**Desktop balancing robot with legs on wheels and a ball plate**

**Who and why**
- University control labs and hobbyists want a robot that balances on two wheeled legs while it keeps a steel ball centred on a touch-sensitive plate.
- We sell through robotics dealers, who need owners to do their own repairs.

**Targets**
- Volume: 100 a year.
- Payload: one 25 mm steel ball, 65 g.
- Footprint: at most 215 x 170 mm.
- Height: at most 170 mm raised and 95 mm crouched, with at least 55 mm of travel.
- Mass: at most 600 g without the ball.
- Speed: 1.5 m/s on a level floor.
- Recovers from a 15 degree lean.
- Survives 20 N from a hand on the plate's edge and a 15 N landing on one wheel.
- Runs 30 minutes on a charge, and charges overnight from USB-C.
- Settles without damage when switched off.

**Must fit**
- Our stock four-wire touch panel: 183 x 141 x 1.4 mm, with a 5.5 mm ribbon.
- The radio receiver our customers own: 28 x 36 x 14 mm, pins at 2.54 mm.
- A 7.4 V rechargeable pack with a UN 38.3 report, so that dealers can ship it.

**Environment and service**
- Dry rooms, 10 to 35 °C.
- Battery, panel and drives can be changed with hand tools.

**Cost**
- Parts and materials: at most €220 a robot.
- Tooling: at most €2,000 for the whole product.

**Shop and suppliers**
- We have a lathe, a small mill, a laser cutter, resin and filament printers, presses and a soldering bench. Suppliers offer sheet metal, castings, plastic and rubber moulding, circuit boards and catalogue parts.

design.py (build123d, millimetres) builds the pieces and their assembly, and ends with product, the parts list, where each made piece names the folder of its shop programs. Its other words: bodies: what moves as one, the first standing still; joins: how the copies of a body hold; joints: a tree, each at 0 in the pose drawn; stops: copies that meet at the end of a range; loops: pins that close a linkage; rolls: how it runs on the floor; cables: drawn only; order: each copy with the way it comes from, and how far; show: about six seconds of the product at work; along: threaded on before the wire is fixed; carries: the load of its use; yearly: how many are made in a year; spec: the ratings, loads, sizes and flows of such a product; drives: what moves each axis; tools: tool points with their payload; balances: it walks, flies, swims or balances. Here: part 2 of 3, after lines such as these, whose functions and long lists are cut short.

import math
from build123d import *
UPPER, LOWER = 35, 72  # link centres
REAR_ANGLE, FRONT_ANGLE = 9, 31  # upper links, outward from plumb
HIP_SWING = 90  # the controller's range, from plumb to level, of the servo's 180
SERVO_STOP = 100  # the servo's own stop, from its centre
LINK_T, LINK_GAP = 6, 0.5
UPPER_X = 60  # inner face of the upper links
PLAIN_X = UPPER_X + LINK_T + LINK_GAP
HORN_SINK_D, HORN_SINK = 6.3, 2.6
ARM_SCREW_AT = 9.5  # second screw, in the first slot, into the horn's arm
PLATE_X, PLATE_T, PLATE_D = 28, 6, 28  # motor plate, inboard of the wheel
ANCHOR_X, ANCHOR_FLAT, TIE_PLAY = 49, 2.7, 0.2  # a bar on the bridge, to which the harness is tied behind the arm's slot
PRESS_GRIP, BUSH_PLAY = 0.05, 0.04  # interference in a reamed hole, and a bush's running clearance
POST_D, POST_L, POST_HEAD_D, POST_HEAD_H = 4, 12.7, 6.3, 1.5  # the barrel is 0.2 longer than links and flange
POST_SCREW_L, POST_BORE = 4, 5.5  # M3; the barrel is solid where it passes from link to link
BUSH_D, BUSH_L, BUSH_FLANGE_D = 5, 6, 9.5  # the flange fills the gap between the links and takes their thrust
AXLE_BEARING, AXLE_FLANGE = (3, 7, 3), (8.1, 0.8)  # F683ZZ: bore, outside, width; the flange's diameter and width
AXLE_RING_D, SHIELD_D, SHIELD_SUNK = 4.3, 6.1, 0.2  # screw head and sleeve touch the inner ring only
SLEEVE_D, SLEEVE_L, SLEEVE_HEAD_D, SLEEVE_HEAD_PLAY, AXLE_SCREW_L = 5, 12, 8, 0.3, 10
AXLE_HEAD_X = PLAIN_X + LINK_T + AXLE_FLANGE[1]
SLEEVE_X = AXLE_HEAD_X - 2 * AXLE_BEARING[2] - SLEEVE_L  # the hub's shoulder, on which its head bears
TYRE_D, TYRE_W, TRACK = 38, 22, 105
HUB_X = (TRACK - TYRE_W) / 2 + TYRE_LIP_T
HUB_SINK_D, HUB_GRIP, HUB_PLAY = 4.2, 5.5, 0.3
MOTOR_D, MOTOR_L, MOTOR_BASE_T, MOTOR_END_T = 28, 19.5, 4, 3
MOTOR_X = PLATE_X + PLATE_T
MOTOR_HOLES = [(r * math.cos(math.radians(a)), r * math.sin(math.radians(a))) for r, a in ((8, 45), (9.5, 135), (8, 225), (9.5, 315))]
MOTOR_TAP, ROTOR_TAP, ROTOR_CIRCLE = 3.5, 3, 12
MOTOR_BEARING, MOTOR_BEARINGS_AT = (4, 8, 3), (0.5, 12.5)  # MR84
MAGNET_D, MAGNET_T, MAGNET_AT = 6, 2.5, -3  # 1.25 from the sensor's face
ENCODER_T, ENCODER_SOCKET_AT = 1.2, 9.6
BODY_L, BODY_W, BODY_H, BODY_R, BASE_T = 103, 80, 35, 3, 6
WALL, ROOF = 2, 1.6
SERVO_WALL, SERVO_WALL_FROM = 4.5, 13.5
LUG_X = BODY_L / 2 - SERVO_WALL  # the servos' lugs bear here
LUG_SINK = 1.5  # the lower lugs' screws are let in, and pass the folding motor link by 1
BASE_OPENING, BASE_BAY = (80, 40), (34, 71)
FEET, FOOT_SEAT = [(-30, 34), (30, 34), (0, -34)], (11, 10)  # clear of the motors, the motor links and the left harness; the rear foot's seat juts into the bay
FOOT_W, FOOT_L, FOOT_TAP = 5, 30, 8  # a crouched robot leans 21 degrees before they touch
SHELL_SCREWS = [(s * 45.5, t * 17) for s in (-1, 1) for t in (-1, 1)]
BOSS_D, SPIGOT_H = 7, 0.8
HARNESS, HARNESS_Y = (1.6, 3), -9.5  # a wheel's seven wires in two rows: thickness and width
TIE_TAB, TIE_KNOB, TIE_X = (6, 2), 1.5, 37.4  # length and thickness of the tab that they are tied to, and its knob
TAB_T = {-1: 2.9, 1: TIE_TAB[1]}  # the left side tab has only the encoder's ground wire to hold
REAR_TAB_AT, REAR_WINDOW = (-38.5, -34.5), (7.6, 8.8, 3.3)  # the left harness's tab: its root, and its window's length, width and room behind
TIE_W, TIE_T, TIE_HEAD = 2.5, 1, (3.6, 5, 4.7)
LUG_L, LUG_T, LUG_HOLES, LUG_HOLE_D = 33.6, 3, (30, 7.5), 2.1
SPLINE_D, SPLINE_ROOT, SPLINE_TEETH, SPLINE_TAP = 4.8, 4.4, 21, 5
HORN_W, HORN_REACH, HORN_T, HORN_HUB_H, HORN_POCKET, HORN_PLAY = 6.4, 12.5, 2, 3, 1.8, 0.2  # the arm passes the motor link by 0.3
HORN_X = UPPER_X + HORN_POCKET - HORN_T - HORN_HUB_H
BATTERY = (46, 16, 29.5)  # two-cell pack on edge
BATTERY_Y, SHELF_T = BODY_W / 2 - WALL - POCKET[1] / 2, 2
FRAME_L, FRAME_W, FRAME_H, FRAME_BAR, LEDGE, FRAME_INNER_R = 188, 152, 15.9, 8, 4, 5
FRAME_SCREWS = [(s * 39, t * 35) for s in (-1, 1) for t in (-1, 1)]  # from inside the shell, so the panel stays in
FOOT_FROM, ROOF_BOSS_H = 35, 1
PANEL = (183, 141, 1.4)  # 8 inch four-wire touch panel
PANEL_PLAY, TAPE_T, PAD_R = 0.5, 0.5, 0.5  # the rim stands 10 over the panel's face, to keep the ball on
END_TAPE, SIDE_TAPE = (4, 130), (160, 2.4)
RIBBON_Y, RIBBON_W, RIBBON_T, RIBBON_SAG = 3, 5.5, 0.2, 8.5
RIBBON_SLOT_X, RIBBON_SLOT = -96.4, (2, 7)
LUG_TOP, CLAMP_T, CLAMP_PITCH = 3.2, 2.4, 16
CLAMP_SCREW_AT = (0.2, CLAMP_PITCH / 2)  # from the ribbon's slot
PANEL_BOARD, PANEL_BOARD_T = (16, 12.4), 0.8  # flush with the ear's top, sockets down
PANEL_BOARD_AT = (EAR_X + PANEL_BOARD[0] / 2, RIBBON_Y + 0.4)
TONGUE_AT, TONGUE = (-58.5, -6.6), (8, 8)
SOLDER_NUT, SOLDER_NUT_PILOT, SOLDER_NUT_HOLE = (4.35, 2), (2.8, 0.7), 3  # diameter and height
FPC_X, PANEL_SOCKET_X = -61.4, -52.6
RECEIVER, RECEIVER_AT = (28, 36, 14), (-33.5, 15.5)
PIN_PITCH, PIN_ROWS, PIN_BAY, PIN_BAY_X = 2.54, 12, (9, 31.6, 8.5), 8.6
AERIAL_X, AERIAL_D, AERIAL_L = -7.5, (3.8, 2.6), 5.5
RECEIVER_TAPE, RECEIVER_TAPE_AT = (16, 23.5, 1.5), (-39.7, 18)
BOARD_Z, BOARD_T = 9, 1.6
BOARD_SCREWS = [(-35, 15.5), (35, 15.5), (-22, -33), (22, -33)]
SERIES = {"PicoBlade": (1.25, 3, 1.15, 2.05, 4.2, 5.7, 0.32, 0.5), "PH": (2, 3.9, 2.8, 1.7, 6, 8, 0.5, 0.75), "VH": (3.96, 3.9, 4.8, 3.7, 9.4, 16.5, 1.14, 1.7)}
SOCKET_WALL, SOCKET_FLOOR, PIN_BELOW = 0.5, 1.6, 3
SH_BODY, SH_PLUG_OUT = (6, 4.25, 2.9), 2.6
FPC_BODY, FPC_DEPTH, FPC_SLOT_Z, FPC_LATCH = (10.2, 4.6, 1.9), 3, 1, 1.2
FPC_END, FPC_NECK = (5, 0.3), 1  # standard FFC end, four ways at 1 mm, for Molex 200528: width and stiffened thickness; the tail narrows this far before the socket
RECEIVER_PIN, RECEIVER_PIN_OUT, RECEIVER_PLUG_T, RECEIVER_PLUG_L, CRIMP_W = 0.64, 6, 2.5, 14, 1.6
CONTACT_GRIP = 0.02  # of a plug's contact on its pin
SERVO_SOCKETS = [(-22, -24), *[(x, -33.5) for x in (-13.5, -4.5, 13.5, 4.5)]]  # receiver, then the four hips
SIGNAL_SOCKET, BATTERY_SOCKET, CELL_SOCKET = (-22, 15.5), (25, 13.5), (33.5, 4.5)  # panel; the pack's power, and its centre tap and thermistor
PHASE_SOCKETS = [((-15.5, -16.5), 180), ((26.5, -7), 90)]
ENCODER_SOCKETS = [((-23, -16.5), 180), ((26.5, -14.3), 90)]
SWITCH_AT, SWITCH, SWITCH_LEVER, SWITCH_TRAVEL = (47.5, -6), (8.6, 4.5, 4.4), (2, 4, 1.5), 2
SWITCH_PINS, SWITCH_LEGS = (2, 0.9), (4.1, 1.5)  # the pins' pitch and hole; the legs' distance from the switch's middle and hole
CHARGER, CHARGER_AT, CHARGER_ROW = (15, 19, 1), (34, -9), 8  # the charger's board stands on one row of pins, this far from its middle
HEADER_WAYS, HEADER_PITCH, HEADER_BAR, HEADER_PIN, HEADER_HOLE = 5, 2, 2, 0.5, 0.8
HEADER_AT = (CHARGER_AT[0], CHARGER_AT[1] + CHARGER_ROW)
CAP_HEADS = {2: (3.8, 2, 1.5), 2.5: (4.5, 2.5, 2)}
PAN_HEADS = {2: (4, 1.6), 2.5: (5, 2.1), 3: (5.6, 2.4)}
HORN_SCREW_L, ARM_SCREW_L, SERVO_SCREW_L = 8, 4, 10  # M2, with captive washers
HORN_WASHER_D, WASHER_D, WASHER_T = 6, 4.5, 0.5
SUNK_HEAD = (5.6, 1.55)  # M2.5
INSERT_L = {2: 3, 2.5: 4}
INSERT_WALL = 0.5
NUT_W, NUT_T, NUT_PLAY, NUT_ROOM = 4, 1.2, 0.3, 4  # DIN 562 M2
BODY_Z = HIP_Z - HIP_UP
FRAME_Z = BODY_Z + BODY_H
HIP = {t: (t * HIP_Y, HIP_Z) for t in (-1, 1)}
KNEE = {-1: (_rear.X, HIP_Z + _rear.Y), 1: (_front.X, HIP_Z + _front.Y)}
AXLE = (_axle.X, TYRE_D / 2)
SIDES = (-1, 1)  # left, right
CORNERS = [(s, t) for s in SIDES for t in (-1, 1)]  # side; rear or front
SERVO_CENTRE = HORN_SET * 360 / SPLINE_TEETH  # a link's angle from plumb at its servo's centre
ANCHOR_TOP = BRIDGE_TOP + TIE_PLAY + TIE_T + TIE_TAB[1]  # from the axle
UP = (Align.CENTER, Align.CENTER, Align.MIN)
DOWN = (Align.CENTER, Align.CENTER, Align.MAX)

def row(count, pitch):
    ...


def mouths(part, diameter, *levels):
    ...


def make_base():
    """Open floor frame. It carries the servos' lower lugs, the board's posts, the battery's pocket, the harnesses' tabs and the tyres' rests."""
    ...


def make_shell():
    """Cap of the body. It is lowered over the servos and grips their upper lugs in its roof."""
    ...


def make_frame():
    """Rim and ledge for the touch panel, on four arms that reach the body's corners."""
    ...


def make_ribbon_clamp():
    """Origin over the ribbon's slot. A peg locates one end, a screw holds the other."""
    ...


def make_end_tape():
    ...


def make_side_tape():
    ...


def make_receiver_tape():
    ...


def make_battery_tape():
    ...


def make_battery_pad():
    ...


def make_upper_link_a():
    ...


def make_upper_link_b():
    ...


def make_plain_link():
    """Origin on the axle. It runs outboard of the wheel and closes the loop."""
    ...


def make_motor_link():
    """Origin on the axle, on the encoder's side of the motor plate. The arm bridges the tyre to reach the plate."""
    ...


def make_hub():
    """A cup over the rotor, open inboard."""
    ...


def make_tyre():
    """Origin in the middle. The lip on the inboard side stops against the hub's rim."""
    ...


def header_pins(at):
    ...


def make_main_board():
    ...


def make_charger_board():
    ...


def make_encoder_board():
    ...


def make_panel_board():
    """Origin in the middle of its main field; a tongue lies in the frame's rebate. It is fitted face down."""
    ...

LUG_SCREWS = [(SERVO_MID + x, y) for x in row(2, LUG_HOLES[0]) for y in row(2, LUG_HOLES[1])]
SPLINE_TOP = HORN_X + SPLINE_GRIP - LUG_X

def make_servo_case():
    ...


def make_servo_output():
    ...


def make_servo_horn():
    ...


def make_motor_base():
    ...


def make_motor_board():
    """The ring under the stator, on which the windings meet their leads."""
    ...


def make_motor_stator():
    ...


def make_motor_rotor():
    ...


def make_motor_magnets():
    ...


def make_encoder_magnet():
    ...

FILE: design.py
def make_ring(bore, outside, width):
    with BuildPart() as ring:
        with BuildSketch():
            Circle(outside / 2)
            Circle(bore / 2, mode=Mode.SUBTRACT)
        extrude(amount=width)
    return ring.part


def make_inner_ring():
    return make_ring(AXLE_BEARING[0], AXLE_RING_D, AXLE_BEARING[2])


def make_outer_ring():
    """With its shields. Origin on the flanged face."""
    _, outside, width = AXLE_BEARING
    with BuildPart() as ring:
        Cylinder(outside / 2, width, align=UP)
        Cylinder(AXLE_FLANGE[0] / 2, AXLE_FLANGE[1], align=UP)
        chamfer(mouths(ring, outside, width), 0.1)
        with Locations((0, 0, width), Location((0, 0, 0), (180, 0, 0))):
            CounterBoreHole(AXLE_RING_D / 2 + 0.15, SHIELD_D / 2, SHIELD_SUNK)
    return ring.part


def make_knee_bush():
    """Origin under the flange. Drawn with its oversize, and with the bore that it has once pressed in."""
    outside = BUSH_D + PRESS_GRIP
    with BuildPart() as bush:
        Cylinder(BUSH_FLANGE_D / 2, LINK_GAP, align=UP)
        Cylinder(outside / 2, BUSH_L - LINK_GAP, align=DOWN)
        Hole((POST_D + BUSH_PLAY) / 2)
        chamfer(mouths(bush, outside, LINK_GAP - BUSH_L) + mouths(bush, POST_D + BUSH_PLAY, LINK_GAP - BUSH_L), 0.2)
    return bush.part


# ================================================================ bought: panel, receiver, battery
def make_panel():
    with BuildPart() as panel:
        Box(*PANEL, align=UP)
    return panel.part


def make_ribbon():
    """The panel's tail as it lies in the frame: over the lug, down its slot, and back under the ledge."""
    flat, bend = LUG_TOP + RIBBON_T / 2, 1.2
    mouth = (FPC_X - FPC_BODY[1] / 2, LEDGE - PANEL_BOARD_T - FPC_SLOT_Z)
    with BuildPart() as ribbon:
        with BuildSketch(Plane.XZ):
            with BuildLine():
                Spline((-PANEL[0] / 2, LEDGE + TAPE_T + RIBBON_T), (-FRAME_L / 2, flat), tangents=((-1, 0), (-1, 0)))
                Line((-FRAME_L / 2, flat), (RIBBON_SLOT_X + bend, flat))
                RadiusArc((RIBBON_SLOT_X + bend, flat), (RIBBON_SLOT_X, flat - bend), -bend)
                Line((RIBBON_SLOT_X, flat - bend), (RIBBON_SLOT_X, -3))
                RadiusArc((RIBBON_SLOT_X, -3), (RIBBON_SLOT_X + RIBBON_SAG - 3, -RIBBON_SAG), 3 - RIBBON_SAG)
                Spline((RIBBON_SLOT_X + RIBBON_SAG - 3, -RIBBON_SAG), mouth, tangents=((1, 0), (1, 0)), tangent_scalars=(0.6, 1))
                Line(mouth, (mouth[0] + FPC_DEPTH, mouth[1]))
            trace(line_width=RIBBON_T)
        extrude(amount=RIBBON_W / 2, both=True)
        with Locations(*[(mouth[0] - FPC_NECK, y, mouth[1]) for y in row(2, FPC_END[0] + RIBBON_W)]):  # the contact end is narrower
            Box(FPC_NECK + FPC_DEPTH, RIBBON_W, FPC_BODY[2], align=(Align.MIN, Align.CENTER, Align.CENTER), mode=Mode.SUBTRACT)
        with Locations((mouth[0] + FPC_DEPTH / 2, 0, mouth[1])):  # and stiffened
            Box(FPC_DEPTH, *FPC_END)
    return ribbon.part


def make_receiver():
    """Origin in the middle of its back."""
    with BuildPart() as case:
        with BuildSketch():
            RectangleRounded(*RECEIVER[:2], 1.5)
        extrude(amount=RECEIVER[2])
        fillet(case.edges().group_by(Axis.Z)[-1], 0.8)
        with BuildSketch(Plane.XY.offset(2.5)):  # seam of the back cover
            RectangleRounded(RECEIVER[0] + 1, RECEIVER[1] + 1, 2)
            RectangleRounded(RECEIVER[0] - 0.5, RECEIVER[1] - 0.5, 1.25, mode=Mode.SUBTRACT)
        extrude(amount=0.3, mode=Mode.SUBTRACT)
        with Locations((PIN_BAY_X, 0, RECEIVER[2])):
            Box(*PIN_BAY, align=DOWN, mode=Mode.SUBTRACT)
        with BuildSketch(Plane.XY.offset(RECEIVER[2])):
            with Locations((-2.3, 14.5)):  # bind button
                Circle(1.2)
                Circle(0.8, mode=Mode.SUBTRACT)
            with Locations((-3, 10.5)):  # lamp
                SlotOverall(5.5, 2.4)
            with Locations(*[(-11, 3 + y) for y in row(3, 3)]):  # vents
                Circle(0.5)
        extrude(amount=-0.5, mode=Mode.SUBTRACT)
        with Locations(Location((AERIAL_X, -RECEIVER[1] / 2, RECEIVER[2] / 2), (90, 0, 0))):
            Cone(AERIAL_D[0] / 2, AERIAL_D[1] / 2, AERIAL_L, align=UP)
    return case.part


def make_receiver_pins():
    """Origin on the floor of the pin bay."""
    with BuildPart() as pins:
        Box(3 * PIN_PITCH, PIN_ROWS * PIN_PITCH, 0.5, align=UP)
        with GridLocations(PIN_PITCH, PIN_PITCH, 3, PIN_ROWS):
            Box(RECEIVER_PIN, RECEIVER_PIN, PIN_BAY[2] - 0.5, align=UP)
    return pins.part


def make_battery():
    with BuildPart() as pack:
        Box(*BATTERY, align=UP)
        fillet(pack.edges(), 1.5)
    return pack.part


# ================================================================ bought: plugs, sockets, switch. Origin on the board, amid the pins
def make_socket(series, count):
    pitch, extra, before, behind, height, _, pin, _ = SERIES[series]
    length, depth = (count - 1) * pitch + extra, before + behind
    with BuildPart() as socket:
        with Locations((0, (behind - before) / 2, 0)):
            Box(length, depth, height, align=UP)
        with Locations((0, (behind - before) / 2, SOCKET_FLOOR)):
            Box(length - 2 * SOCKET_WALL, depth - 2 * SOCKET_WALL, height, align=UP, mode=Mode.SUBTRACT)
        with Locations((0, behind, SOCKET_FLOOR)):  # keyway
            Box(pitch + 0.2, 2 * SOCKET_WALL + 0.2, height, align=UP, mode=Mode.SUBTRACT)
        with Locations(*[(x, 0, -PIN_BELOW) for x in row(count, pitch)]):
            Box(pin, pin, PIN_BELOW + height - 0.5, align=UP)
    return socket.part


def make_plug(series, count):
    pitch, extra, before, behind, height, mated, pin, _ = SERIES[series]
    length, depth = (count - 1) * pitch + extra, before + behind
    with BuildPart() as plug:
        with Locations((0, (behind - before) / 2, SOCKET_FLOOR)):
            Box(length - 2 * SOCKET_WALL, depth - 2 * SOCKET_WALL, mated - SOCKET_FLOOR, align=UP)
        with Locations((0, (behind - before) / 2, mated)):  # grip
            Box(length, depth - 2 * SOCKET_WALL, 1, align=DOWN)
        with Locations((0, behind - SOCKET_WALL, SOCKET_FLOOR)):  # key
            Box(pitch, 2 * SOCKET_WALL, mated - SOCKET_FLOOR, align=UP)
        with Locations(*[(x, 0, 0) for x in row(count, pitch)]):
            Box(pin - CONTACT_GRIP, pin, height, align=UP, mode=Mode.SUBTRACT)
    return plug.part


def make_header():
    with BuildPart() as header:
        Box(HEADER_WAYS * HEADER_PITCH, HEADER_PITCH, HEADER_BAR, align=UP)
        with Locations(*[(x, y, HEADER_BAR / 2) for x, y in header_pins((0, 0))]):
            Box(HEADER_PIN, HEADER_PIN, HEADER_BAR + 2 * PIN_BELOW)
    return header.part


def make_sh_socket():
    """JST SH, four ways, side entry from +x."""
    width, depth, height = SH_BODY
    with BuildPart() as socket:
        Box(depth, width, height, align=UP)
        with Locations((0.6, 0, 0.6)):
            Box(depth - 1.2, width - 1, height - 1, align=UP, mode=Mode.SUBTRACT)
    return socket.part


def make_sh_plug():
    width, depth, height = SH_BODY
    with BuildPart() as plug:
        with Locations((0.6, 0, 0.6)):
            Box(depth - 1.2, width - 1 + CONTACT_GRIP, height - 1, align=UP)
        with Locations(((depth + SH_PLUG_OUT) / 2, 0, 0.2)):
            Box(SH_PLUG_OUT, width, height - 0.3, align=UP)
    return plug.part


def make_fpc_socket():
    """Four ways at 1 mm, entry from -x, with its flip latch at the back."""
    width, depth, height = FPC_BODY
    with BuildPart() as socket:
        Box(depth, width, height, align=UP)
        with Locations(((FPC_DEPTH - depth) / 2, 0, FPC_SLOT_Z)):
            Box(FPC_DEPTH, *FPC_END, mode=Mode.SUBTRACT)
        with Locations((depth / 2 - FPC_LATCH, 0, height)):  # the latch's hinge line
            Box(0.2, width, 0.5, align=DOWN, mode=Mode.SUBTRACT)
    return socket.part


def make_receiver_plug():
    with BuildPart() as plug:
        Box(3 * PIN_PITCH + 0.2, RECEIVER_PLUG_T, RECEIVER_PLUG_L, align=UP)
        chamfer(plug.edges().filter_by(Axis.Z).group_by(Axis.Y)[0], 0.6)
        with Locations(*[(x, 0, 0) for x in row(3, PIN_PITCH)]):
            Box(RECEIVER_PIN - CONTACT_GRIP, RECEIVER_PIN, RECEIVER_PLUG_L, align=UP, mode=Mode.SUBTRACT)
        with Locations(*[(x, 0, RECEIVER_PLUG_L) for x in row(3, PIN_PITCH)]):  # the wires' cavities
            Box(CRIMP_W, CRIMP_W, RECEIVER_PLUG_L - RECEIVER_PIN_OUT, align=DOWN, mode=Mode.SUBTRACT)
    return plug.part


def make_switch_body():
    """Right-angle slide switch; the lever points to +x and slides along y."""
    length, depth, height = SWITCH
    with BuildPart() as body:
        Box(depth, length, height, align=UP)
        with Locations((depth / 2, 0, height / 2)):
            Box(2, SWITCH_LEVER[0] + SWITCH_TRAVEL, SWITCH_LEVER[2] + 0.1, mode=Mode.SUBTRACT)
        with Locations(*[(0, y, 0) for y in row(3, SWITCH_PINS[0])]):
            Box(0.4, 0.6, PIN_BELOW, align=DOWN)
        with Locations(*[(0, y, 0) for y in row(2, 2 * SWITCH_LEGS[0])]):
            Box(1.1, 0.3, PIN_BELOW, align=DOWN)
    return body.part


def make_switch_lever():
    with BuildPart() as lever:
        with Locations((SWITCH[1] / 2 - 0.95, -SWITCH_TRAVEL / 2, SWITCH[2] / 2)):
            Box(SWITCH_LEVER[1] + 0.95, SWITCH_LEVER[0], SWITCH_LEVER[2], align=(Align.MIN, Align.CENTER, Align.CENTER))
    return lever.part


# ================================================================ bought: fasteners. Origin under the head, shank toward -z
def make_cap_screw(d, length):
    head_d, head_h, key = CAP_HEADS[d]
    with BuildPart() as screw:
        Cylinder(head_d / 2, head_h, align=UP)
        chamfer(mouths(screw, head_d, head_h), d / 12)
        Cylinder(d / 2, length, align=DOWN)
        chamfer(mouths(screw, d, -length), d / 8)
        with BuildSketch(Plane.XY.offset(head_h)):
            RegularPolygon(key / 2, 6, major_radius=False)
        extrude(amount=-0.55 * head_h, mode=Mode.SUBTRACT)
    return screw.part


def make_washer_screw(length, washer_d):
    """M2 cap screw with a captive washer. Origin under the washer."""
    with BuildPart() as screw:
        Cylinder(washer_d / 2, WASHER_T, align=UP)
        with Locations((0, 0, WASHER_T)):
            add(make_cap_screw(2, length))
    return screw.part


def make_pan_screw(d, length, head=None):
    head_d, head_h = head or PAN_HEADS[d]
    with BuildPart() as screw:
        Cylinder(head_d / 2, head_h, align=UP)
        fillet(mouths(screw, head_d, head_h), 0.65 * head_h)
        Cylinder(d / 2, length, align=DOWN)
        chamfer(mouths(screw, d, -length), d / 8)
        with BuildSketch(Plane.XY.offset(head_h)):
            Rectangle(0.52 * head_d, 0.12 * head_d)
            Rectangle(0.12 * head_d, 0.52 * head_d)
        extrude(amount=-0.55 * head_h, mode=Mode.SUBTRACT)
    return screw.part


def make_sunk_screw(length):
    with BuildPart() as screw:
        Cone(2.5 / 2, SUNK_HEAD[0] / 2, SUNK_HEAD[1], align=DOWN)
        Cylinder(2.5 / 2, length, align=DOWN)
        with BuildSketch():
            RegularPolygon(1.5 / 2, 6, major_radius=False)
        extrude(amount=-1.1, mode=Mode.SUBTRACT)
    return screw.part


def make_binding_post(d, length, head_d):
    with BuildPart() as post:
        Cylinder(head_d / 2, POST_HEAD_H, align=UP)
        fillet(mouths(post, head_d, POST_HEAD_H), 0.65 * POST_HEAD_H)
        Cylinder(d / 2, length, align=DOWN)
        chamfer(mouths(post, d, -length), 0.2)
        with Locations((0, 0, -length)):
            Cylinder(3 / 2, POST_BORE, align=UP, mode=Mode.SUBTRACT)
        with BuildSketch(Plane.XY.offset(POST_HEAD_H)):
            Rectangle(0.52 * head_d, 0.12 * head_d)
            Rectangle(0.12 * head_d, 0.52 * head_d)
        extrude(amount=-0.55 * POST_HEAD_H, mode=Mode.SUBTRACT)
    return post.part


def make_solder_nut():
    """Origin on the board."""
    with BuildPart() as nut:
        Cylinder(SOLDER_NUT[0] / 2, SOLDER_NUT[1], align=UP)
        Cylinder(SOLDER_NUT_PILOT[0] / 2, SOLDER_NUT_PILOT[1], align=DOWN)
        Hole(2 / 2)
    return nut.part


def make_foot():
    """Hexagon spacer. Origin on the base's underside."""
    with BuildPart() as foot:
        with BuildSketch():
            RegularPolygon(FOOT_W / 2, 6, major_radius=False)
        extrude(amount=-FOOT_L)
        Hole(2.5 / 2, FOOT_TAP)
    return foot.part


def make_square_nut():
    with BuildPart() as nut:
        with BuildSketch():
            Rectangle(NUT_W, NUT_W)
            Circle(2 / 2, mode=Mode.SUBTRACT)
        extrude(amount=-NUT_T)
    return nut.part


def make_harness_tie():
    """Origin under the middle of its tab. It goes round the tab and the harness, which runs along x; its tail is cut off."""
    width, height = HARNESS[1], HARNESS[0] + TIE_TAB[1]
    with BuildPart() as tie:
        with BuildSketch(Plane.YZ):
            with Locations((0, TIE_TAB[1] - height / 2)):
                RectangleRounded(width + 2 * TIE_T, height + 2 * TIE_T, TIE_T)
                Rectangle(width, height, mode=Mode.SUBTRACT)
        extrude(amount=TIE_W / 2, both=True)
        with Locations((0, width / 2, TIE_TAB[1] + TIE_T)):
            Box(TIE_HEAD[2], *TIE_HEAD[:2], align=(Align.CENTER, Align.MIN, Align.MAX))
        with Locations((0, width / 2 + TIE_T, TIE_TAB[1])):  # the pawl's pocket
            Box(TIE_W + TIE_PLAY, TIE_HEAD[0], TIE_HEAD[1] - 2 * TIE_T, align=(Align.CENTER, Align.MIN, Align.MAX), mode=Mode.SUBTRACT)
    return tie.part


def make_insert(d):
    with BuildPart() as insert:
        with BuildSketch():
            Circle(d / 2 + INSERT_WALL)
            Circle(d / 2, mode=Mode.SUBTRACT)
        extrude(amount=-INSERT_L[d])
    return insert.part


# ================================================================ places
def along(side, x, start, end):
    """On one side at x from the middle: origin at start, x toward end, z outboard."""
    return Plane((side * x, *start), x_dir=(0, end[0] - start[0], end[1] - start[1]), z_dir=(side, 0, 0)).location


def on_servo(s, t):
    return along(s, LUG_X, HIP[t], (HIP[t][0], FRAME_Z))


def on_upper(s, t, x=UPPER_X):
    return along(s, x, HIP[t], KNEE[t])


def on_knee(s, t, x):
    return along(s, x, KNEE[t], AXLE)


def on_axle(s, x, t=-1):
    return along(s, x, AXLE, KNEE[t])


FLIP = Rot(180, 0, 0)
BODY = Pos(0, 0, BODY_Z)
FRAME = Pos(0, 0, FRAME_Z)
BOARD_TOP = BODY * Pos(0, 0, BOARD_Z + BOARD_T)
PANEL_BOARD_TOP = FRAME * Pos(0, RIBBON_Y, LEDGE) * FLIP * Pos(0, 0, PANEL_BOARD_T)  # it faces down, so the ribbon's latch is worked from below
REAR_WALL = BODY * Plane.XZ.offset(BODY_W / 2).location
ON_RECEIVER = REAR_WALL * Pos(*RECEIVER_AT, RECEIVER_TAPE[2])
PIN_FLOOR = ON_RECEIVER * Pos(PIN_BAY_X, 0, RECEIVER[2] - PIN_BAY[2])
RECEIVER_PLUG = PIN_FLOOR * Pos(0, row(PIN_ROWS, PIN_PITCH)[0], 0.5)
SERVO_PLACES = [BOARD_TOP * Pos(*at) for at in SERVO_SOCKETS]
PHASE_PLACES, ENCODER_PLACES = ([BODY * Pos(*at, BOARD_Z) * Rot(0, 180, turn) for at, turn in sockets] for sockets in (PHASE_SOCKETS, ENCODER_SOCKETS))
SH_PLACES = [*[on_axle(s, PLATE_X) * Pos(ENCODER_SOCKET_AT, 0) for s in SIDES], PANEL_BOARD_TOP * Pos(PANEL_SOCKET_X, 0)]
# On the face of each lower link that meets its upper link, z toward the post's head.
KNEE_FACES = [on_knee(s, t, UPPER_X - LINK_GAP) if t < 0 else on_knee(s, t, PLAIN_X) * FLIP for s, t in CORNERS]
HORN_SEATS = [on_upper(s, t, UPPER_X + LINK_T - HORN_SINK) for s, t in CORNERS]
AXLE_BEARINGS = [place for s in SIDES for place in (on_axle(s, SLEEVE_X + SLEEVE_L), on_axle(s, AXLE_HEAD_X) * FLIP)]
# The harnesses' ties: beside the two channels, on the rear tab, and on the two motor links.
SIDE_TIES = [BODY * Plane((s * TIE_X, HARNESS_Y + HARNESS[0] / 2 + TAB_T[s] - TIE_TAB[1], HARNESS[1] / 2), x_dir=(-1, 0, 0), z_dir=(0, 1, 0)).location for s in SIDES]
REAR_TIE = BODY * Pos(*REAR_TAB_AT) * Pos(BASE_OPENING[0] / 2 - TIE_X, 0)
LEG_TIES = [on_axle(s, ANCHOR_X) * Plane((ANCHOR_TOP, 0, 0), x_dir=(0, 0, s), z_dir=(-1, 0, 0)).location for s in SIDES]
CLAMP_SEAT = FRAME * Pos(RIBBON_SLOT_X, RIBBON_Y, LUG_TOP)

if __name__ == "__main__":
    base, shell, frame, clamp = make_base(), make_shell(), make_frame(), make_ribbon_clamp()
    upper_a, upper_b, plain_link, motor_link = make_upper_link_a(), make_upper_link_b(), make_plain_link(), make_motor_link()
    hub, tyre, encoder_board = make_hub(), make_tyre(), make_encoder_board()
    end_tape, side_tape = make_end_tape(), make_side_tape()
    servo_case, servo_output, servo_horn = make_servo_case(), make_servo_output(), make_servo_horn()
    motor_base, stator, rotor, magnets, encoder_magnet = make_motor_base(), make_motor_stator(), make_motor_rotor(), make_motor_magnets(), make_encoder_magnet()
    motor_bearing = make_ring(MOTOR_BEARING[0] + 0.04, *MOTOR_BEARING[1:])
    motor_board, axle_inner, axle_outer, axle_sleeve = make_motor_board(), make_inner_ring(), make_outer_ring(), make_binding_post(SLEEVE_D, SLEEVE_L, SLEEVE_HEAD_D)
    bush, post, post_screw = make_knee_bush(), make_binding_post(POST_D, POST_L, POST_HEAD_D), make_pan_screw(3, POST_SCREW_L, (POST_HEAD_D, POST_HEAD_H))
    horn_screw, arm_screw = make_washer_screw(HORN_SCREW_L, HORN_WASHER_D), make_washer_screw(ARM_SCREW_L, WASHER_D)
    nut, tie, foot = make_square_nut(), make_harness_tie(), make_foot()
    servo_screw, insert_m2 = make_washer_screw(SERVO_SCREW_L, WASHER_D), make_insert(2)
    m2x8, motor_screw, axle_screw = make_cap_screw(2, 8), make_cap_screw(2.5, 10), make_pan_screw(3, AXLE_SCREW_L)
    board_screw, shell_screw = make_pan_screw(2.5, 6), make_sunk_screw(10)
    insert_m25 = make_insert(2.5)
    servo_socket, servo_plug, sh_socket, sh_plug = make_socket("PH", 3), make_plug("PH", 3), make_sh_socket(), make_sh_plug()
    phase_socket, phase_plug = make_socket("PicoBlade", 3), make_plug("PicoBlade", 3)
    encoder_socket, encoder_plug = make_socket("PicoBlade", 4), make_plug("PicoBlade", 4)
    assembly = Compound(children=[
        BODY * base,  # Base-1
        BODY * shell,  # Body shell-1
        *[BODY * Pos(x, y, BOARD_Z) * insert_m25 for x, y in BOARD_SCREWS],  # Insert M2.5
        *[BODY * Pos(x, y, BASE_T - SPIGOT_H) * FLIP * insert_m25 for x, y in SHELL_SCREWS],  # Insert M2.5
        *[BODY * Pos(x, y, 0.2) * FLIP * shell_screw for x, y in SHELL_SCREWS],  # Shell screw
        *[BODY * Pos(x, y, 0) * foot for x, y in FEET],  # Foot
        *[BODY * Pos(x, y, BASE_T - 0.2) * shell_screw for x, y in FEET],  # Foot screw
        *[on_servo(s, t) * servo_case for s, t in CORNERS],  # Servo case
        *[on_upper(s, t, LUG_X) * Rot(0, 0, -s * t * SERVO_CENTRE) * servo_output for s, t in CORNERS],  # Servo output
        *[on_servo(s, t) * Pos(x, y, SERVO_WALL - LUG_SINK) * servo_screw for s, t in CORNERS for x, y in LUG_SCREWS[:2]],  # Servo screw
        *[on_servo(s, t) * Pos(x, y, -LUG_T) * nut for s, t in CORNERS for x, y in LUG_SCREWS[:2]],  # Servo nut
        BODY * Pos(0, 0, BOARD_Z) * make_main_board(),  # Main board-1
        *[BOARD_TOP * Pos(*at) * board_screw for at in BOARD_SCREWS],  # Board screw
        BOARD_TOP * Pos(*HEADER_AT) * make_header(),  # Charger header-1
        BOARD_TOP * Pos(*CHARGER_AT, HEADER_BAR) * make_charger_board(),  # Charger board-1
        *[place * servo_socket for place in SERVO_PLACES],  # Servo socket
        *[place * servo_plug for place in SERVO_PLACES],  # Servo plug
        *[place * phase_socket for place in PHASE_PLACES],  # Phase socket
        *[place * phase_plug for place in PHASE_PLACES],  # Phase plug
        *[place * encoder_socket for place in ENCODER_PLACES],  # Encoder socket
        *[place * encoder_plug for place in ENCODER_PLACES],  # Encoder plug
        BOARD_TOP * Pos(*SIGNAL_SOCKET) * make_socket("PH", 4),  # Signal socket-1
        BOARD_TOP * Pos(*SIGNAL_SOCKET) * make_plug("PH", 4),  # Signal plug-1
        BOARD_TOP * Pos(*BATTERY_SOCKET) * make_socket("VH", 2),  # Battery socket-1
        BOARD_TOP * Pos(*BATTERY_SOCKET) * make_plug("VH", 2),  # Battery plug-1
        BOARD_TOP * Pos(*CELL_SOCKET) * make_socket("PH", 2),  # Cell socket-1
        BOARD_TOP * Pos(*CELL_SOCKET) * make_plug("PH", 2),  # Cell plug-1
        *[place * tie for place in (*SIDE_TIES, REAR_TIE, *LEG_TIES)],  # Harness tie
        BOARD_TOP * Pos(*SWITCH_AT) * make_switch_body(),  # Power switch body-1
        BOARD_TOP * Pos(*SWITCH_AT) * make_switch_lever(),  # Power switch lever-1
        BODY * Pos(0, BATTERY_Y, SHELF_T) * make_battery_tape(),  # Battery tape-1
        BODY * Pos(0, BATTERY_Y, SHELF_T + TAPE_T) * make_battery(),  # Battery-1
        BODY * Pos(0, BATTERY_Y, BODY_H - ROOF) * FLIP * make_battery_pad(),  # Battery pad-1
        REAR_WALL * Pos(*RECEIVER_TAPE_AT) * make_receiver_tape(),  # Receiver tape-1
        ON_RECEIVER * make_receiver(),  # Receiver-1
        PIN_FLOOR * make_receiver_pins(),  # Receiver pins-1
        RECEIVER_PLUG * make_receiver_plug(),  # Receiver plug-1
        FRAME * frame,  # Top frame-1
        *[FRAME * Pos(*at) * FLIP * insert_m25 for at in FRAME_SCREWS],  # Insert M2.5
        *[FRAME * Pos(*at, -ROOF - ROOF_BOSS_H) * FLIP * board_screw for at in FRAME_SCREWS],  # Frame screw
        *[FRAME * Pos(s * (PANEL[0] - END_TAPE[0] - 1) / 2, 0, LEDGE) * end_tape for s in SIDES],  # End tape
        *[FRAME * Pos(0, t * (PANEL[1] - SIDE_TAPE[1]) / 2, LEDGE) * side_tape for t in (-1, 1)],  # Side tape
        FRAME * Pos(0, 0, LEDGE + TAPE_T) * make_panel(),  # Touch panel-1

        FRAME * Pos(0, RIBBON_Y, 0) * make_ribbon(),  # Panel ribbon-1
        CLAMP_SEAT * clamp,  # Ribbon clamp-1
        CLAMP_SEAT * Pos(*CLAMP_SCREW_AT) * insert_m2,  # Insert M2-1
        CLAMP_SEAT * Pos(*CLAMP_SCREW_AT, CLAMP_T) * make_pan_screw(2, 5),  # Clamp screw-1
        FRAME * Pos(*PANEL_BOARD_AT, LEDGE) * FLIP * make_panel_board(),  # Panel board-1
        FRAME * Pos(*TONGUE_AT, LEDGE - PANEL_BOARD_T) * FLIP * make_solder_nut(),  # Solder nut-1
        FRAME * Pos(*TONGUE_AT) * FLIP * make_pan_screw(2, 4),  # Panel board screw-1
        PANEL_BOARD_TOP * Pos(FPC_X, 0) * make_fpc_socket(),  # Ribbon socket-1
        *[place * sh_socket for place in SH_PLACES],  # Sensor socket
        *[place * sh_plug for place in SH_PLACES],  # Sensor plug
        *[on_upper(s, t, HORN_X) * servo_horn for s, t in CORNERS],  # Servo horn
        *[on_upper(s, t) * upper_a for s, t in CORNERS if s == t],  # Upper link A
        *[on_upper(s, t) * upper_b for s, t in CORNERS if s != t],  # Upper link B
        *[place * horn_screw for place in HORN_SEATS],  # Horn screw
        *[place * Pos(ARM_SCREW_AT, 0) * arm_screw for place in HORN_SEATS],  # Arm screw
        *[place * Pos(0, 0, LINK_GAP) * FLIP * bush for place in KNEE_FACES],  # Knee bush
        *[place * Pos(0, 0, POST_L - LINK_T) * post for place in KNEE_FACES],  # Knee post
        *[place * Pos(0, 0, -LINK_T) * FLIP * post_screw for place in KNEE_FACES],  # Knee screw
        *[on_axle(s, PLAIN_X, 1) * plain_link for s in SIDES],  # Plain link
        *[on_axle(s, PLATE_X) * motor_link for s in SIDES],  # Motor link
        *[on_axle(s, PLATE_X - ENCODER_T) * encoder_board for s in SIDES],  # Encoder board
        *[on_axle(s, PLATE_X - ENCODER_T) * Pos(*at) * FLIP * motor_screw for s in SIDES for at in MOTOR_HOLES],  # Motor screw
        *[on_axle(s, MOTOR_X) * motor_base for s in SIDES],  # Motor base
        *[on_axle(s, MOTOR_X + MOTOR_BASE_T) * motor_board for s in SIDES],  # Motor board
        *[on_axle(s, MOTOR_X) * stator for s in SIDES],  # Motor stator
        *[on_axle(s, MOTOR_X + z) * motor_bearing for s in SIDES for z in MOTOR_BEARINGS_AT],  # Motor bearing
        *[on_axle(s, MOTOR_X) * rotor for s in SIDES],  # Motor rotor
        *[on_axle(s, MOTOR_X) * magnets for s in SIDES],  # Motor magnets
        *[on_axle(s, MOTOR_X + MAGNET_AT) * encoder_magnet for s in SIDES],  # Encoder magnet
        *[on_axle(s, HUB_X) * hub for s in SIDES],  # Wheel hub
        *[on_axle(s, TRACK / 2) * tyre for s in SIDES],  # Tyre
        *[on_axle(s, MOTOR_X + MOTOR_L + HUB_GRIP) * Pos(x, 0) * m2x8 for s in SIDES for x in row(2, ROTOR_CIRCLE)],  # Hub screw
        *[on_axle(s, SLEEVE_X) * FLIP * axle_sleeve for s in SIDES],  # Axle sleeve
        *[place * axle_outer for place in AXLE_BEARINGS],  # Axle bearing outer ring
        *[place * axle_inner for place in AXLE_BEARINGS],  # Axle bearing inner ring
        *[on_axle(s, AXLE_HEAD_X) * axle_screw for s in SIDES],  # Axle screw
    ])


# ================================================================ product
def copies(name, *numbers):
    return [f"{name}-{n}" for n in numbers]


def pair(name, k):
    return copies(name, 2 * k - 1, 2 * k)


def four(name, k):
    return copies(name, *range(4 * k - 3, 4 * k + 1))


def printed(folder):
    return {"folder": folder, "material": "PETG", "finish": "#242426 plastic"}


def bought(name, material, finish, grams, **more):
    return {"bought": name, "material": material, "finish": finish, "grams": grams, **more}


def tapped(d, pitch, places, start, end):
    return [{"male": False, "d": d, "pitch": pitch, "from": [x, y, start], "to": [x, y, end]} for x, y in places]


def shank(d, pitch, length):
    return [{"male": True, "d": d, "pitch": pitch, "from": [0, 0, 0], "to": [0, 0, -length]}]


SERVO = "hobby servo micro 15 g, digital, metal gears, 180 deg, 0.4 N m at 5 V, 0.9 A, slack without pulses"
MOTOR = "brushless gimbal motor 2208, 12N14P, 220 KV, 3.5 ohm, 7.4 V, 1.2 A, with diametric encoder magnet"
TOUCH = "four-wire resistive touch panel 8 inch 183 x 141, 0.3 N to actuate, with ribbon, FFC end 4 ways at 1 mm, 5 x 0.3"
RADIO = "radio receiver R12F 2.4 GHz, SBUS, 5 V 50 mA"
POWER_SWITCH = "slide switch C&K OS102011MA1Q, 12 V 0.1 A"
AXLE_BALLS = "flanged ball bearing F683ZZ 3 x 7 x 3"
PACK = "lithium polymer battery 2S 7.4 V 900 mAh 10C, 46 x 16 x 29.5, with 8 A protection board, and a lead from its centre tap and 10k thermistor"
BLACK = {"finish": "blackened steel"}

pieces = {
    "Base": printed("base"),
    "Body shell": printed("body_shell"),
    "Top frame": printed("top_frame"),
    "Ribbon clamp": printed("ribbon_clamp"),
    "Upper link A": printed("upper_link_a"),
    "Upper link B": printed("upper_link_b"),
    "Plain link": printed("plain_link"),
    "Motor link": printed("motor_link"),
    "Wheel hub": printed("wheel_hub"),
    "Tyre": {"folder": "tyre", "material": "rubber NR", "finish": "black rubber"},
    "End tape": {"folder": "end_tape", "material": "foam", "finish": "black foam"},
    "Side tape": {"folder": "side_tape", "material": "foam", "finish": "black foam"},
    "Receiver tape": {"folder": "receiver_tape", "material": "foam", "finish": "white foam"},
    "Battery tape": {"folder": "battery_tape", "material": "foam", "finish": "black foam"},
    "Battery pad": {"folder": "battery_pad", "material": "foam", "finish": "black foam"},
    # the boards' colour is their solder mask
    "Main board": {"folder": "main_board", "material": "FR4", "finish": "#18181a plastic"},
    "Charger board": {"folder": "charger_board", "material": "FR4", "finish": "#18181a plastic"},
    "Encoder board": {"folder": "encoder_board", "material": "FR4", "finish": "#18181a plastic"},
    "Panel board": {"folder": "panel_board", "material": "FR4", "finish": "#0e3138 plastic"},
    "Servo case": bought(SERVO, "aluminium and PA6", "#1e1e20 plastic", 14),
    "Servo output": bought(SERVO, "steel", "steel", 1, threads=tapped(2, 0.4, [(0, 0)], SPLINE_TOP, SPLINE_TOP - SPLINE_TAP)),
    "Servo horn": bought("servo horn, one arm tapped M2, 21 teeth, aluminium", "aluminium 6061-T6", "grey anodised", 0.7, threads=tapped(2, 0.4, [(ARM_SCREW_AT, 0)], HORN_HUB_H + HORN_T, HORN_HUB_H)),
    "Motor base": bought(MOTOR, "aluminium 6061-T6", "#d9731a anodised", 6.5, threads=tapped(2.5, 0.45, MOTOR_HOLES, 0, MOTOR_TAP)),
    "Motor board": bought(MOTOR, "FR4", "#14503c plastic", 0.6),
    "Motor stator": bought(MOTOR, "copper on silicon steel", "copper", 16),
    "Motor bearing": bought(MOTOR, "bearing steel 100Cr6", "steel", 0.6),
    "Motor rotor": bought(MOTOR, "aluminium and steel", "blackened steel", 15, threads=tapped(2, 0.4, [(p.position.X, p.position.Y) for p in PolarLocations(ROTOR_CIRCLE / 2, 4)], MOTOR_L, MOTOR_L - ROTOR_TAP)),
    "Motor magnets": bought(MOTOR, "neodymium", "nickel", 5.5),
    "Encoder magnet": bought(MOTOR, "neodymium", "nickel", 0.5),
    "Touch panel": bought(TOUCH, "glass", "clear", 86),
    "Panel ribbon": bought(TOUCH, "polyimide", "#c8914b plastic", 0.1, flexible=True),
    "Receiver": bought(RADIO, "PC", "#1f1d1d plastic", 10),
    "Receiver pins": bought(RADIO, "brass", "brass", 2),
    "Battery": bought(PACK, "lithium polymer", "#26262a plastic", 47),
    "Power switch body": bought(POWER_SWITCH, "zinc steel", "zinc steel", 0.37),
    "Power switch lever": bought(POWER_SWITCH, "pom", "black plastic", 0.04),
    "Charger header": bought("pin header 1 x 5, 2 mm, 2 A", "brass and PA6", "black plastic", 0.15),
    "Receiver plug": bought("servo plug JR, 3 ways, 2.54 mm", "PA6", "black plastic", 0.3),
    "Servo socket": bought("socket JST B3B-PH-K, 2 A", "PA6", "white plastic", 0.2),
    "Servo plug": bought("plug JST PHR-3, 2 A", "PA6", "white plastic", 0.2),
    "Phase socket": bought("socket Molex PicoBlade 53047-0310, 2 A on 26 AWG", "PA6", "white plastic", 0.1),
    "Phase plug": bought("plug Molex PicoBlade 51021-0300, 2 A on 26 AWG", "PA6", "white plastic", 0.05),
    "Encoder socket": bought("socket Molex PicoBlade 53047-0410, 1 A", "PA6", "white plastic", 0.12),
    "Encoder plug": bought("plug Molex PicoBlade 51021-0400, 1 A", "PA6", "white plastic", 0.06),
    "Signal socket": bought("socket JST B4B-PH-K, 2 A", "PA6", "white plastic", 0.25),
    "Signal plug": bought("plug JST PHR-4, 2 A", "PA6", "white plastic", 0.25),
    "Battery socket": bought("socket JST B2P-VH, 10 A", "PA6", "white plastic", 0.7),
    "Battery plug": bought("plug JST VHR-2N, 10 A", "PA6", "white plastic", 0.9),
    "Cell socket": bought("socket JST B2B-PH-K, 2 A", "PA6", "white plastic", 0.15),
    "Cell plug": bought("plug JST PHR-2, 2 A", "PA6", "white plastic", 0.15),
    "Harness tie": bought("nylon tie 2.5 wide, drawn shut on a harness", "PA6", "black plastic", 0.1, flexible=True),
    "Sensor socket": bought("socket JST SM04B-SRSS-TB, 1 A", "PA6", "black plastic", 0.1),
    "Sensor plug": bought("plug JST SHR-04V-S, 1 A", "PA6", "white plastic", 0.1),
    "Ribbon socket": bought("FPC socket Molex 200528-0040, 4 ways, 1 mm", "PA6", "black plastic", 0.15),
    "Solder nut": bought("solder nut M2, 4.35 x 2, for boards", "tinned steel", "zinc steel", 0.15, threads=tapped(2, 0.4, [(0, 0)], SOLDER_NUT[1], -SOLDER_NUT_PILOT[1])),
    "Axle bearing outer ring": bought(AXLE_BALLS, "bearing steel 100Cr6", "steel", 0.4),
    "Axle bearing inner ring": bought(AXLE_BALLS, "bearing steel 100Cr6", "steel", 0.15),
    "Axle sleeve": bought("binding post 5 x 12, head 8, tapped M3", "stainless steel 304", "stainless steel", 2, threads=tapped(3, 0.5, [(0, 0)], -SLEEVE_L, POST_BORE - 0.5 - SLEEVE_L)),
    "Knee bush": bought("flanged plain bush 4 x 5 x 6, flange 9.5 x 0.5, plastic", "filled pa6 with solid lubricant", "dark grey plastic", 0.1),
    "Knee post": bought("binding post 4 x 12.7, head 6.3, tapped M3", "stainless steel 304", "stainless steel", 1.3, threads=tapped(3, 0.5, [(0, 0)], -POST_L, POST_BORE - 0.5 - POST_L)),
    "Knee screw": bought("binding post screw M3x4, head 6.3, with locking patch", "stainless steel 304", "stainless steel", 0.5, threads=shank(3, 0.5, POST_SCREW_L)),
    # tightened to 0.12 N m on the large washer and 0.07 on the small ones, which leaves under 15 MPa on link and base
    "Horn screw": bought("socket screw M2x8 with captive washer 6 x 0.5", "steel", "blackened steel", 0.4, threads=shank(2, 0.4, HORN_SCREW_L - WASHER_T)),
    "Arm screw": bought("socket screw M2x4 with captive washer 4.5 x 0.5", "steel", "blackened steel", 0.3, threads=shank(2, 0.4, ARM_SCREW_L - WASHER_T)),
    "Servo screw": bought("socket screw M2x10 with captive washer 4.5 x 0.5", "steel", "blackened steel", 0.4, threads=shank(2, 0.4, SERVO_SCREW_L - WASHER_T)),
    "Servo nut": bought("square nut DIN 562 M2", "mild steel S235", "zinc steel", 0.12, threads=tapped(2, 0.4, [(0, 0)], 0, -NUT_T)),
    # axle, servo, horn, arm, hub and motor screws are bought with a nylon locking patch
    "Axle screw": {"bought": "ISO7045 M3x10", "finish": "stainless steel"},
    "Hub screw": {"bought": "ISO4762 M2x8", **BLACK},
    "Motor screw": {"bought": "ISO4762 M2.5x10", **BLACK},
    "Shell screw": {"bought": "ISO10642 M2.5x10", **BLACK},
    "Foot": bought("hexagon spacer M2.5 x 30, 5 across flats, nylon", "PA6", "black plastic", 0.7, threads=tapped(2.5, 0.45, [(0, 0)], 0, -FOOT_TAP)),
    "Foot screw": {"bought": "ISO10642 M2.5x10", **BLACK},
    "Board screw": {"bought": "ISO7045 M2.5x6"},
    "Panel board screw": {"bought": "ISO7045 M2x4", **BLACK},
    "Frame screw": {"bought": "ISO7045 M2.5x6"},
    "Clamp screw": {"bought": "ISO7045 M2x5"},
    "Insert M2": {"bought": "INSERT M2x3"},
    "Insert M2.5": {"bought": "INSERT M2.5x4"},
}

SIDE_NAME, END_NAME = {-1: "left", 1: "right"}, {-1: "rear", 1: "front"}
HIP_ANGLE = {-1: REAR_ANGLE, 1: FRONT_ANGLE}
UPPER_LINK = dict(zip(CORNERS, ("Upper link A-1", "Upper link B-1", "Upper link B-2", "Upper link A-2")))
X_AXIS, ABOVE, BELOW = [1, 0, 0], [0, 0, 1], [0, 0, -1]


def put(names, way, travel):
    return {"put": [names] if isinstance(names, str) else names, "from": way, "travel": travel}


def knee_pin(k):
    return [f"Knee post-{k}", f"Knee screw-{k}"]


def bearing(n):
    return [f"Axle bearing outer ring-{n}", f"Axle bearing inner ring-{n}"]


bodies = {"body": ["Base-1"], "switch lever": ["Power switch lever-1"]}
joints = [{"name": "power switch", "type": "slide", "on": "body", "moves": "switch lever", "at": [*SWITCH_AT, BODY_Z + BOARD_Z + BOARD_T + SWITCH[2] / 2], "axis": [0, 1, 0], "range": [0, SWITCH_TRAVEL]}]
loops, drives, stops, leg_steps = [], [], [], []
top_sockets = [*copies("Servo socket", 1, 2, 3, 4, 5), "Signal socket-1", "Battery socket-1", "Cell socket-1"]
wheel_sockets = [*pair("Phase socket", 1), *pair("Encoder socket", 1)]
panel_tapes = [*copies("End tape", 1, 2), *copies("Side tape", 1, 2)]
# Inserts are melted in, plugs hold by their sprung contacts, and foam sticks by its own adhesive
joins = [
    *[[insert, "Base-1", "press"] for insert in four("Insert M2.5", 1)],
    *[[insert, "Body shell-1", "press"] for insert in four("Insert M2.5", 2)],
    *[[insert, "Top frame-1", "press"] for insert in [*four("Insert M2.5", 3), "Insert M2-1"]],
    *[[part, "Main board-1", "solder"] for part in [*top_sockets, *wheel_sockets, "Power switch body-1"]],
    *[["Charger header-1", board, "solder"] for board in ("Main board-1", "Charger board-1")],
    *[[socket.replace("socket", "plug"), socket, "press"] for socket in top_sockets + wheel_sockets],
    ["Receiver plug-1", "Receiver pins-1", "press"],
    *[[tie, "Base-1", "tie"] for tie in copies("Harness tie", 1, 2, 3)],
    *[[part, "Panel board-1", "solder"] for part in ("Ribbon socket-1", "Sensor socket-3", "Solder nut-1")],
    *[[f"Sensor plug-{n}", f"Sensor socket-{n}", "press"] for n in (1, 2, 3)],
    *[[tape, other, "glue"] for tape in panel_tapes for other in ("Top frame-1", "Touch panel-1")],
    ["Receiver tape-1", "Body shell-1", "glue"],
    ["Receiver tape-1", "Receiver-1", "glue"],
    ["Battery pad-1", "Body shell-1", "glue"],
    *[["Battery tape-1", other, "glue"] for other in ("Base-1", "Battery-1")],
]

for n, s in enumerate(SIDES, 1):
    side, outboard, inboard = SIDE_NAME[s], [s, 0, 0], [-s, 0, 0]
    rear, front, leg_tie = 2 * n - 1, 2 * n, f"Harness tie-{3 + n}"
    for k, t in ((rear, -1), (front, 1)):
        leg, link = f"{side} {END_NAME[t]}", UPPER_LINK[s, t]
        lower = f"{side} motor link" if t < 0 else f"{side} plain link"
        bodies[f"{leg} upper link"] = [link, f"Servo output-{k}", f"Servo horn-{k}", f"Horn screw-{k}", f"Arm screw-{k}", f"Knee bush-{k}"]
        joints += [
            {"name": f"{leg} hip", "type": "hinge", "on": "body", "moves": f"{leg} upper link", "at": [s * HORN_X, *HIP[t]], "axis": [t, 0, 0], "range": [-HIP_ANGLE[t], HIP_SWING - HIP_ANGLE[t]]},
            # a knee has no stop: its loop keeps it between 30 and 158 degrees
            {"name": f"{leg} knee", "type": "hinge", "on": f"{leg} upper link", "moves": lower, "at": [s * (UPPER_X + LINK_T / 2), *KNEE[t]], "axis": [-t, 0, 0]},
        ]
        drives.append({"joint": f"{leg} hip", "by": [f"Servo case-{k}", f"Servo output-{k}"], "rated": 0.13, "peak": 0.4, "speed": 500, "brake": False})
        stops.append({"joint": f"{leg} hip", "at": SERVO_CENTRE + SERVO_STOP - HIP_ANGLE[t], "between": [f"Servo output-{k}", f"Servo case-{k}"]})
        joins += [[f"Knee bush-{k}", link, "press"], [f"Knee post-{k}", f"Motor link-{n}" if t < 0 else f"Plain link-{n}", "press"]]
        leg_steps.append({"group": f"{leg} upper link", "steps": [
            {"put": [link]}, put(f"Knee bush-{k}", inboard if t < 0 else outboard, 8), put(f"Servo horn-{k}", inboard, 6), put(f"Arm screw-{k}", outboard, 10)]})
    stator_parts = [f"Motor base-{n}", f"Motor board-{n}", f"Motor stator-{n}", *pair("Motor bearing", n)]
    rotor_parts = [f"Motor rotor-{n}", f"Motor magnets-{n}", f"Encoder magnet-{n}"]
    bodies[f"{side} motor link"] = [f"Motor link-{n}", *knee_pin(rear), *stator_parts, f"Encoder board-{n}", f"Sensor socket-{n}", f"Sensor plug-{n}", *four("Motor screw", n), leg_tie]
    bodies[f"{side} plain link"] = [f"Plain link-{n}", *knee_pin(front), *pair("Axle bearing outer ring", n)]
    bodies[f"{side} wheel"] = [f"Wheel hub-{n}", f"Tyre-{n}", *rotor_parts, *pair("Hub screw", n), f"Axle sleeve-{n}", *pair("Axle bearing inner ring", n), f"Axle screw-{n}"]
    joints.append({"name": f"{side} wheel", "type": "hinge", "on": f"{side} motor link", "moves": f"{side} wheel", "at": [s * (MOTOR_X + MOTOR_L / 2), *AXLE], "axis": [-1, 0, 0]})
    loops.append({"between": [f"{side} plain link", f"{side} wheel"], "at": [s * (PLAIN_X + LINK_T / 2), *AXLE], "axis": X_AXIS})
    # rated torque takes 0.8 A and is there up to the rated speed at 7.4 V (0.022 N m at the 6.5 V cut-off); the peak takes 1.2 A; unloaded it runs 9800 deg/s
    drives.append({"joint": f"{side} wheel", "by": [f"Motor base-{n}", f"Motor rotor-{n}"], "rated": 0.03, "peak": 0.045, "speed": 5300, "brake": False})
    joins += [[ring, f"Plain link-{n}", "press"] for ring in pair("Axle bearing outer ring", n)]
    joins += [[f"Axle sleeve-{n}", f"Wheel hub-{n}", "press"], [leg_tie, f"Motor link-{n}", "tie"], [f"Tyre-{n}", f"Wheel hub-{n}", "glue"], [f"Sensor socket-{n}", f"Encoder board-{n}", "solder"]]
    toward_knee = [0, *[round((a - b) / LOWER, 4) for a, b in zip(KNEE[-1], AXLE)]]
    leg_steps += [
        {"group": f"{side} wheel", "steps": [
            {"put": [f"Wheel hub-{n}"]}, put(f"Axle sleeve-{n}", inboard, 25), put(f"Tyre-{n}", inboard, 25), put(stator_parts + rotor_parts, inboard, 20), put(pair("Hub screw", n), outboard, 15)]},
        {"group": f"{side} encoder", "steps": [{"put": [f"Encoder board-{n}"]}, put(f"Sensor socket-{n}", outboard, 5), put(f"Sensor plug-{n}", toward_knee, 6)]},
        {"group": f"{side} plain link", "steps": [{"put": [f"Plain link-{n}"]}, put(bearing(2 * n), outboard, 6), put(bearing(2 * n - 1), inboard, 6)]},
        {"group": f"{side} front leg", "steps": [
            {"put": [f"Knee post-{front}"]}, put(f"@{side} front upper link", outboard, 18), put(f"@{side} plain link", outboard, 10), put(f"Knee screw-{front}", outboard, 10)]},
        # the harness is drawn through the motor link's two slots here; its 5.5 and 6.75 wide plugs pass one after the other, and it is tied to the anchor
        {"group": f"{side} leg", "steps": [
            {"put": [f"Motor link-{n}"]}, put(f"@{side} wheel", outboard, 35), put(f"@{side} encoder", inboard, 10), put(four("Motor screw", n), inboard, 14), {"put": [leg_tie], "in_place": "tied"},
            put(f"@{side} rear upper link", outboard, 12), put(f"Knee post-{rear}", outboard, 16), put(f"Knee screw-{rear}", inboard, 10),
            put(f"@{side} front leg", outboard, 20), put(f"Axle screw-{n}", outboard, 20)]},
        # each horn takes the tooth that puts its servo's centre 5 to 22 degrees outward of plumb, and so its stop at 105 to 122; the offset is stored
        put(f"@{side} leg", outboard, 20),
        put(pair("Horn screw", n), outboard, 14),
        put([f"Phase plug-{n}", f"Encoder plug-{n}"], BELOW, 10),
        {"put": copies("Harness tie", *((1, 3) if s < 0 else (2,))), "in_place": "tied"},
    ]

order = [
    {"put": ["Base-1"]},
    put(four("Insert M2.5", 1), ABOVE, 8),
    put(copies("Foot", 1, 2, 3), BELOW, 10),
    put(copies("Foot screw", 1, 2, 3), ABOVE, 14),
    *[put([f"Servo case-{k}", f"Servo output-{k}"], ABOVE, 12) for k in (1, 2, 3, 4)],
    put(four("Servo nut", 1) + four("Servo nut", 2), BELOW, 8),
    put(four("Servo screw", 1), [-1, 0, 0], 12),
    put(four("Servo screw", 2), [1, 0, 0], 12),
    {"group": "main board", "steps": [
        {"put": ["Main board-1"]}, put(wheel_sockets, BELOW, 6), put([*top_sockets, "Charger header-1"], ABOVE, 6), put("Charger board-1", ABOVE, 6),
        put(["Power switch body-1", "Power switch lever-1"], ABOVE, 6)]},
    put("@main board", ABOVE, 35),
    put(four("Board screw", 1), ABOVE, 35),
    put("Battery tape-1", ABOVE, 10),
    put("Battery-1", ABOVE, 35),
    put([*copies("Servo plug", 1, 2, 3, 4, 5), "Battery plug-1", "Cell plug-1"], ABOVE, 25),
    {"group": "panel board", "steps": [{"put": ["Panel board-1"]}, put(["Ribbon socket-1", "Sensor socket-3", "Solder nut-1"], BELOW, 5), put("Sensor plug-3", [1, 0, 0], 6)]},
    {"group": "frame", "steps": [
        {"put": ["Top frame-1"]}, put("Insert M2-1", ABOVE, 6), put(four("Insert M2.5", 3), BELOW, 6), put("@panel board", ABOVE, 8), put("Panel board screw-1", BELOW, 8)]},
    # the panel lead's free plug drops through the roof port as the frame goes on
    {"group": "shell", "steps": [
        {"put": ["Body shell-1"]}, put(four("Insert M2.5", 2), BELOW, 8), put("Battery pad-1", BELOW, 32), put("@frame", ABOVE, 10), put(four("Frame screw", 1), BELOW, 35)]},
    put("Signal plug-1", ABOVE, 25),  # with the shell held 60 over its place, which the lead's service loop allows
    put("@shell", ABOVE, 35),  # the receiver's lead is fed out by the window; four screws and the receiver's plug free shell, frame and panel as one
    put(four("Shell screw", 1), BELOW, 14),  # they draw the crush ribs over the upper lugs; the servo screws, run in lightly before, are now tightened
    *leg_steps,
    put(panel_tapes, ABOVE, 14),
    put("Touch panel-1", ABOVE, 14),
    {"put": ["Panel ribbon-1"], "in_place": "threaded"},  # down the lug's slot and into its socket, whose latch is open to a finger from below
    put("Ribbon clamp-1", ABOVE, 8),
    put("Clamp screw-1", ABOVE, 10),
    put("Receiver tape-1", [0, -1, 0], 10),
    put(["Receiver-1", "Receiver pins-1"], [0, -1, 0], 25),
    put("Receiver plug-1", [0, -1, 0], 16),
]


# ---------------------------------------------------------------- wiring
# Rails:
#   battery  7.4 V (6.5 to 8.4), 900 mAh, 5 A fuse; the slide switch works a MOSFET that cuts every rail,
#            and a TPS3700 opens it at 6.5 V and keeps it open until the pack is back over 7.2 V;
#            both first tell the controller to crouch, while a 74LVC1G123 holds the MOSFET closed for 5 s more
#   motor    battery voltage to two TMC6300 drivers (2 A peak each); a shunt and an INA301 under each chop its gates at 1.23 A, held or reversing
#   servo    5 V, 5 A from a TPS54560; four servos at 0.9 A stall, each behind its own shunt and, against a shorted lead, a 1.1 A resettable fuse
#   radio    5 V, 0.15 A from an AP2204 of its own; receiver 50 mA
#   logic    3.3 V, 2 A from an AP63203; ESP32-S3, inertial sensor, and each encoder behind a 0.1 A resettable fuse
#   charge   5 V, 0.5 A from the USB-C socket in the right wall, to the charger board, whose BQ25887 charges at 0.3 A, balances the cells and watches their temperature
# Loads and sensors:
#   hip servos      one pulse output and one channel of a PAC1934 current monitor each, three-wire lead to servo sockets 2 to 5
#   wheel motors    one driver each, whose current and fault flag the controller reads; three phase wires of the wheel harness to the phase sockets
#   wheel encoders  one I2C bus each, four wires of the wheel harness to the encoder sockets
#   touch panel     four pins, two of them analogue; ribbon to the panel board, four wires with a service loop on to the signal socket
#   receiver        SBUS input, three-wire lead to servo socket 1
#   USB             the controller's own port; a USBLC6-2 at the socket clamps both data lines and the 5 V against static discharge
#   battery         two 22 AWG leads to the battery socket, where a divider reads its voltage; centre tap and thermistor to the cell socket
# Guards:
#   wheels   the controller keeps its voltage within 4.7 V of the back-EMF, which is 1.2 A, for 2 s, and within 3.1 V, 0.8 A, after that.
#            It turns both drivers off when one reports a fault, or a wheel stands for 2 s at over 0.5 A (0.5 K in the motor),
#            and sits the robot down when the heat that it sums puts a motor 35 K over the room.
#   hips     a servo over 0.5 A for 2 s is stalled (rated work takes 0.3 A): its pulses stop, the other three crouch, and the wheels go off.
#            Only if its current stays is the servo rail shut off; the receiver runs on.
#   hang     a second 74LVC1G123 turns both wheel drivers off 0.1 s after the last pulse from the controller's balance loop.
# There are no brakes, fans or stop button: a switch on the transmitter, or the loss of its link, stops all six drives. Every plug on the main board is keyed.
# Each wheel harness is tied to the base and to its motor link, so no plug or motor lead takes a pull; its loop between the two has slack for both hips' range.
RED, DARK, WHITE, GREEN, YELLOW = "#b5202c rubber", "black rubber", "white rubber", "#1f8a62 rubber", "#d9b93c rubber"
WIRE_D, WIRE_PITCH, SIGNAL_WIRE_D, RECEIVER_WIRE_D, POWER_WIRE_D, AERIAL_WIRE_D = 0.9, 1, 0.7, 1.2, 1.6, 1.1
SIGNAL_BEND, HARNESS_BEND, ARCH_BEND, RECEIVER_BEND, POWER_BEND = 2.7, 3.3, 5, 4.3, 5.4  # radii at the plugs, three diameters or more
LOOSE = 1.35  # a harness spreads so much where it hangs free
LEAD_Z, ARCH_Z, LOOP_Z = BODY_Z + 26, BODY_Z + 30, BODY_Z + 31  # the servos' leads, their arches in the window, and the panel's service loop
X, Y, Z = Vector(1, 0, 0), Vector(0, 1, 0), Vector(0, 0, 1)


def headings(stations, first, last):
    """Directions of a smooth run through stations (body, point) or (body, point, direction); it leaves along first and arrives along last."""
    points = [Vector(station[1]) for station in stations]
    ways = [first, *[(b - a).normalized() + (c - b).normalized() for a, b, c in zip(points, points[1:], points[2:])], last]
    return [Vector(station[2] if len(station) > 2 else way).normalized() for station, way in zip(stations, ways)]


def wire(finish, stations, first, last, d=WIRE_D):
    through = zip(stations, headings(stations, first, last))
    return {"d": d, "finish": finish, "through": [[body, [round(v, 2) for v in Vector(point)], [round(v, 3) for v in way]] for (body, point, *_), way in through]}


def bend(body, end, first, last, radius, angles=(90, 60, 30, 0)):
    """Stations on a circle, at these angles before its end: it runs along first at 90 and arrives along last."""
    first = Vector(first).normalized()
    turns = [(math.sin(math.radians(a)), math.cos(math.radians(a))) for a in angles]
    return [(body, end - (last * sin + first * (1 - cos)) * radius, last * cos + first * sin) for sin, cos in turns]


def beside(stations, offset):
    """One wire's stations in a flat bundle whose stations are (body, middle, direction across), with or without a direction along."""
    return [(body, Vector(middle) + Vector(across).normalized() * offset, *way) for body, middle, across, *way in stations]


def level(z, *stations):
    """Stations (x, y, heading) of a bundle that lies flat inside the body; across is to the left of its heading."""
    ways = [Vector(math.cos(math.radians(a)), math.sin(math.radians(a))) for _, _, a in stations]
    return [("body", (x, y, z), Z.cross(way), way) for (x, y, _), way in zip(stations, ways)]
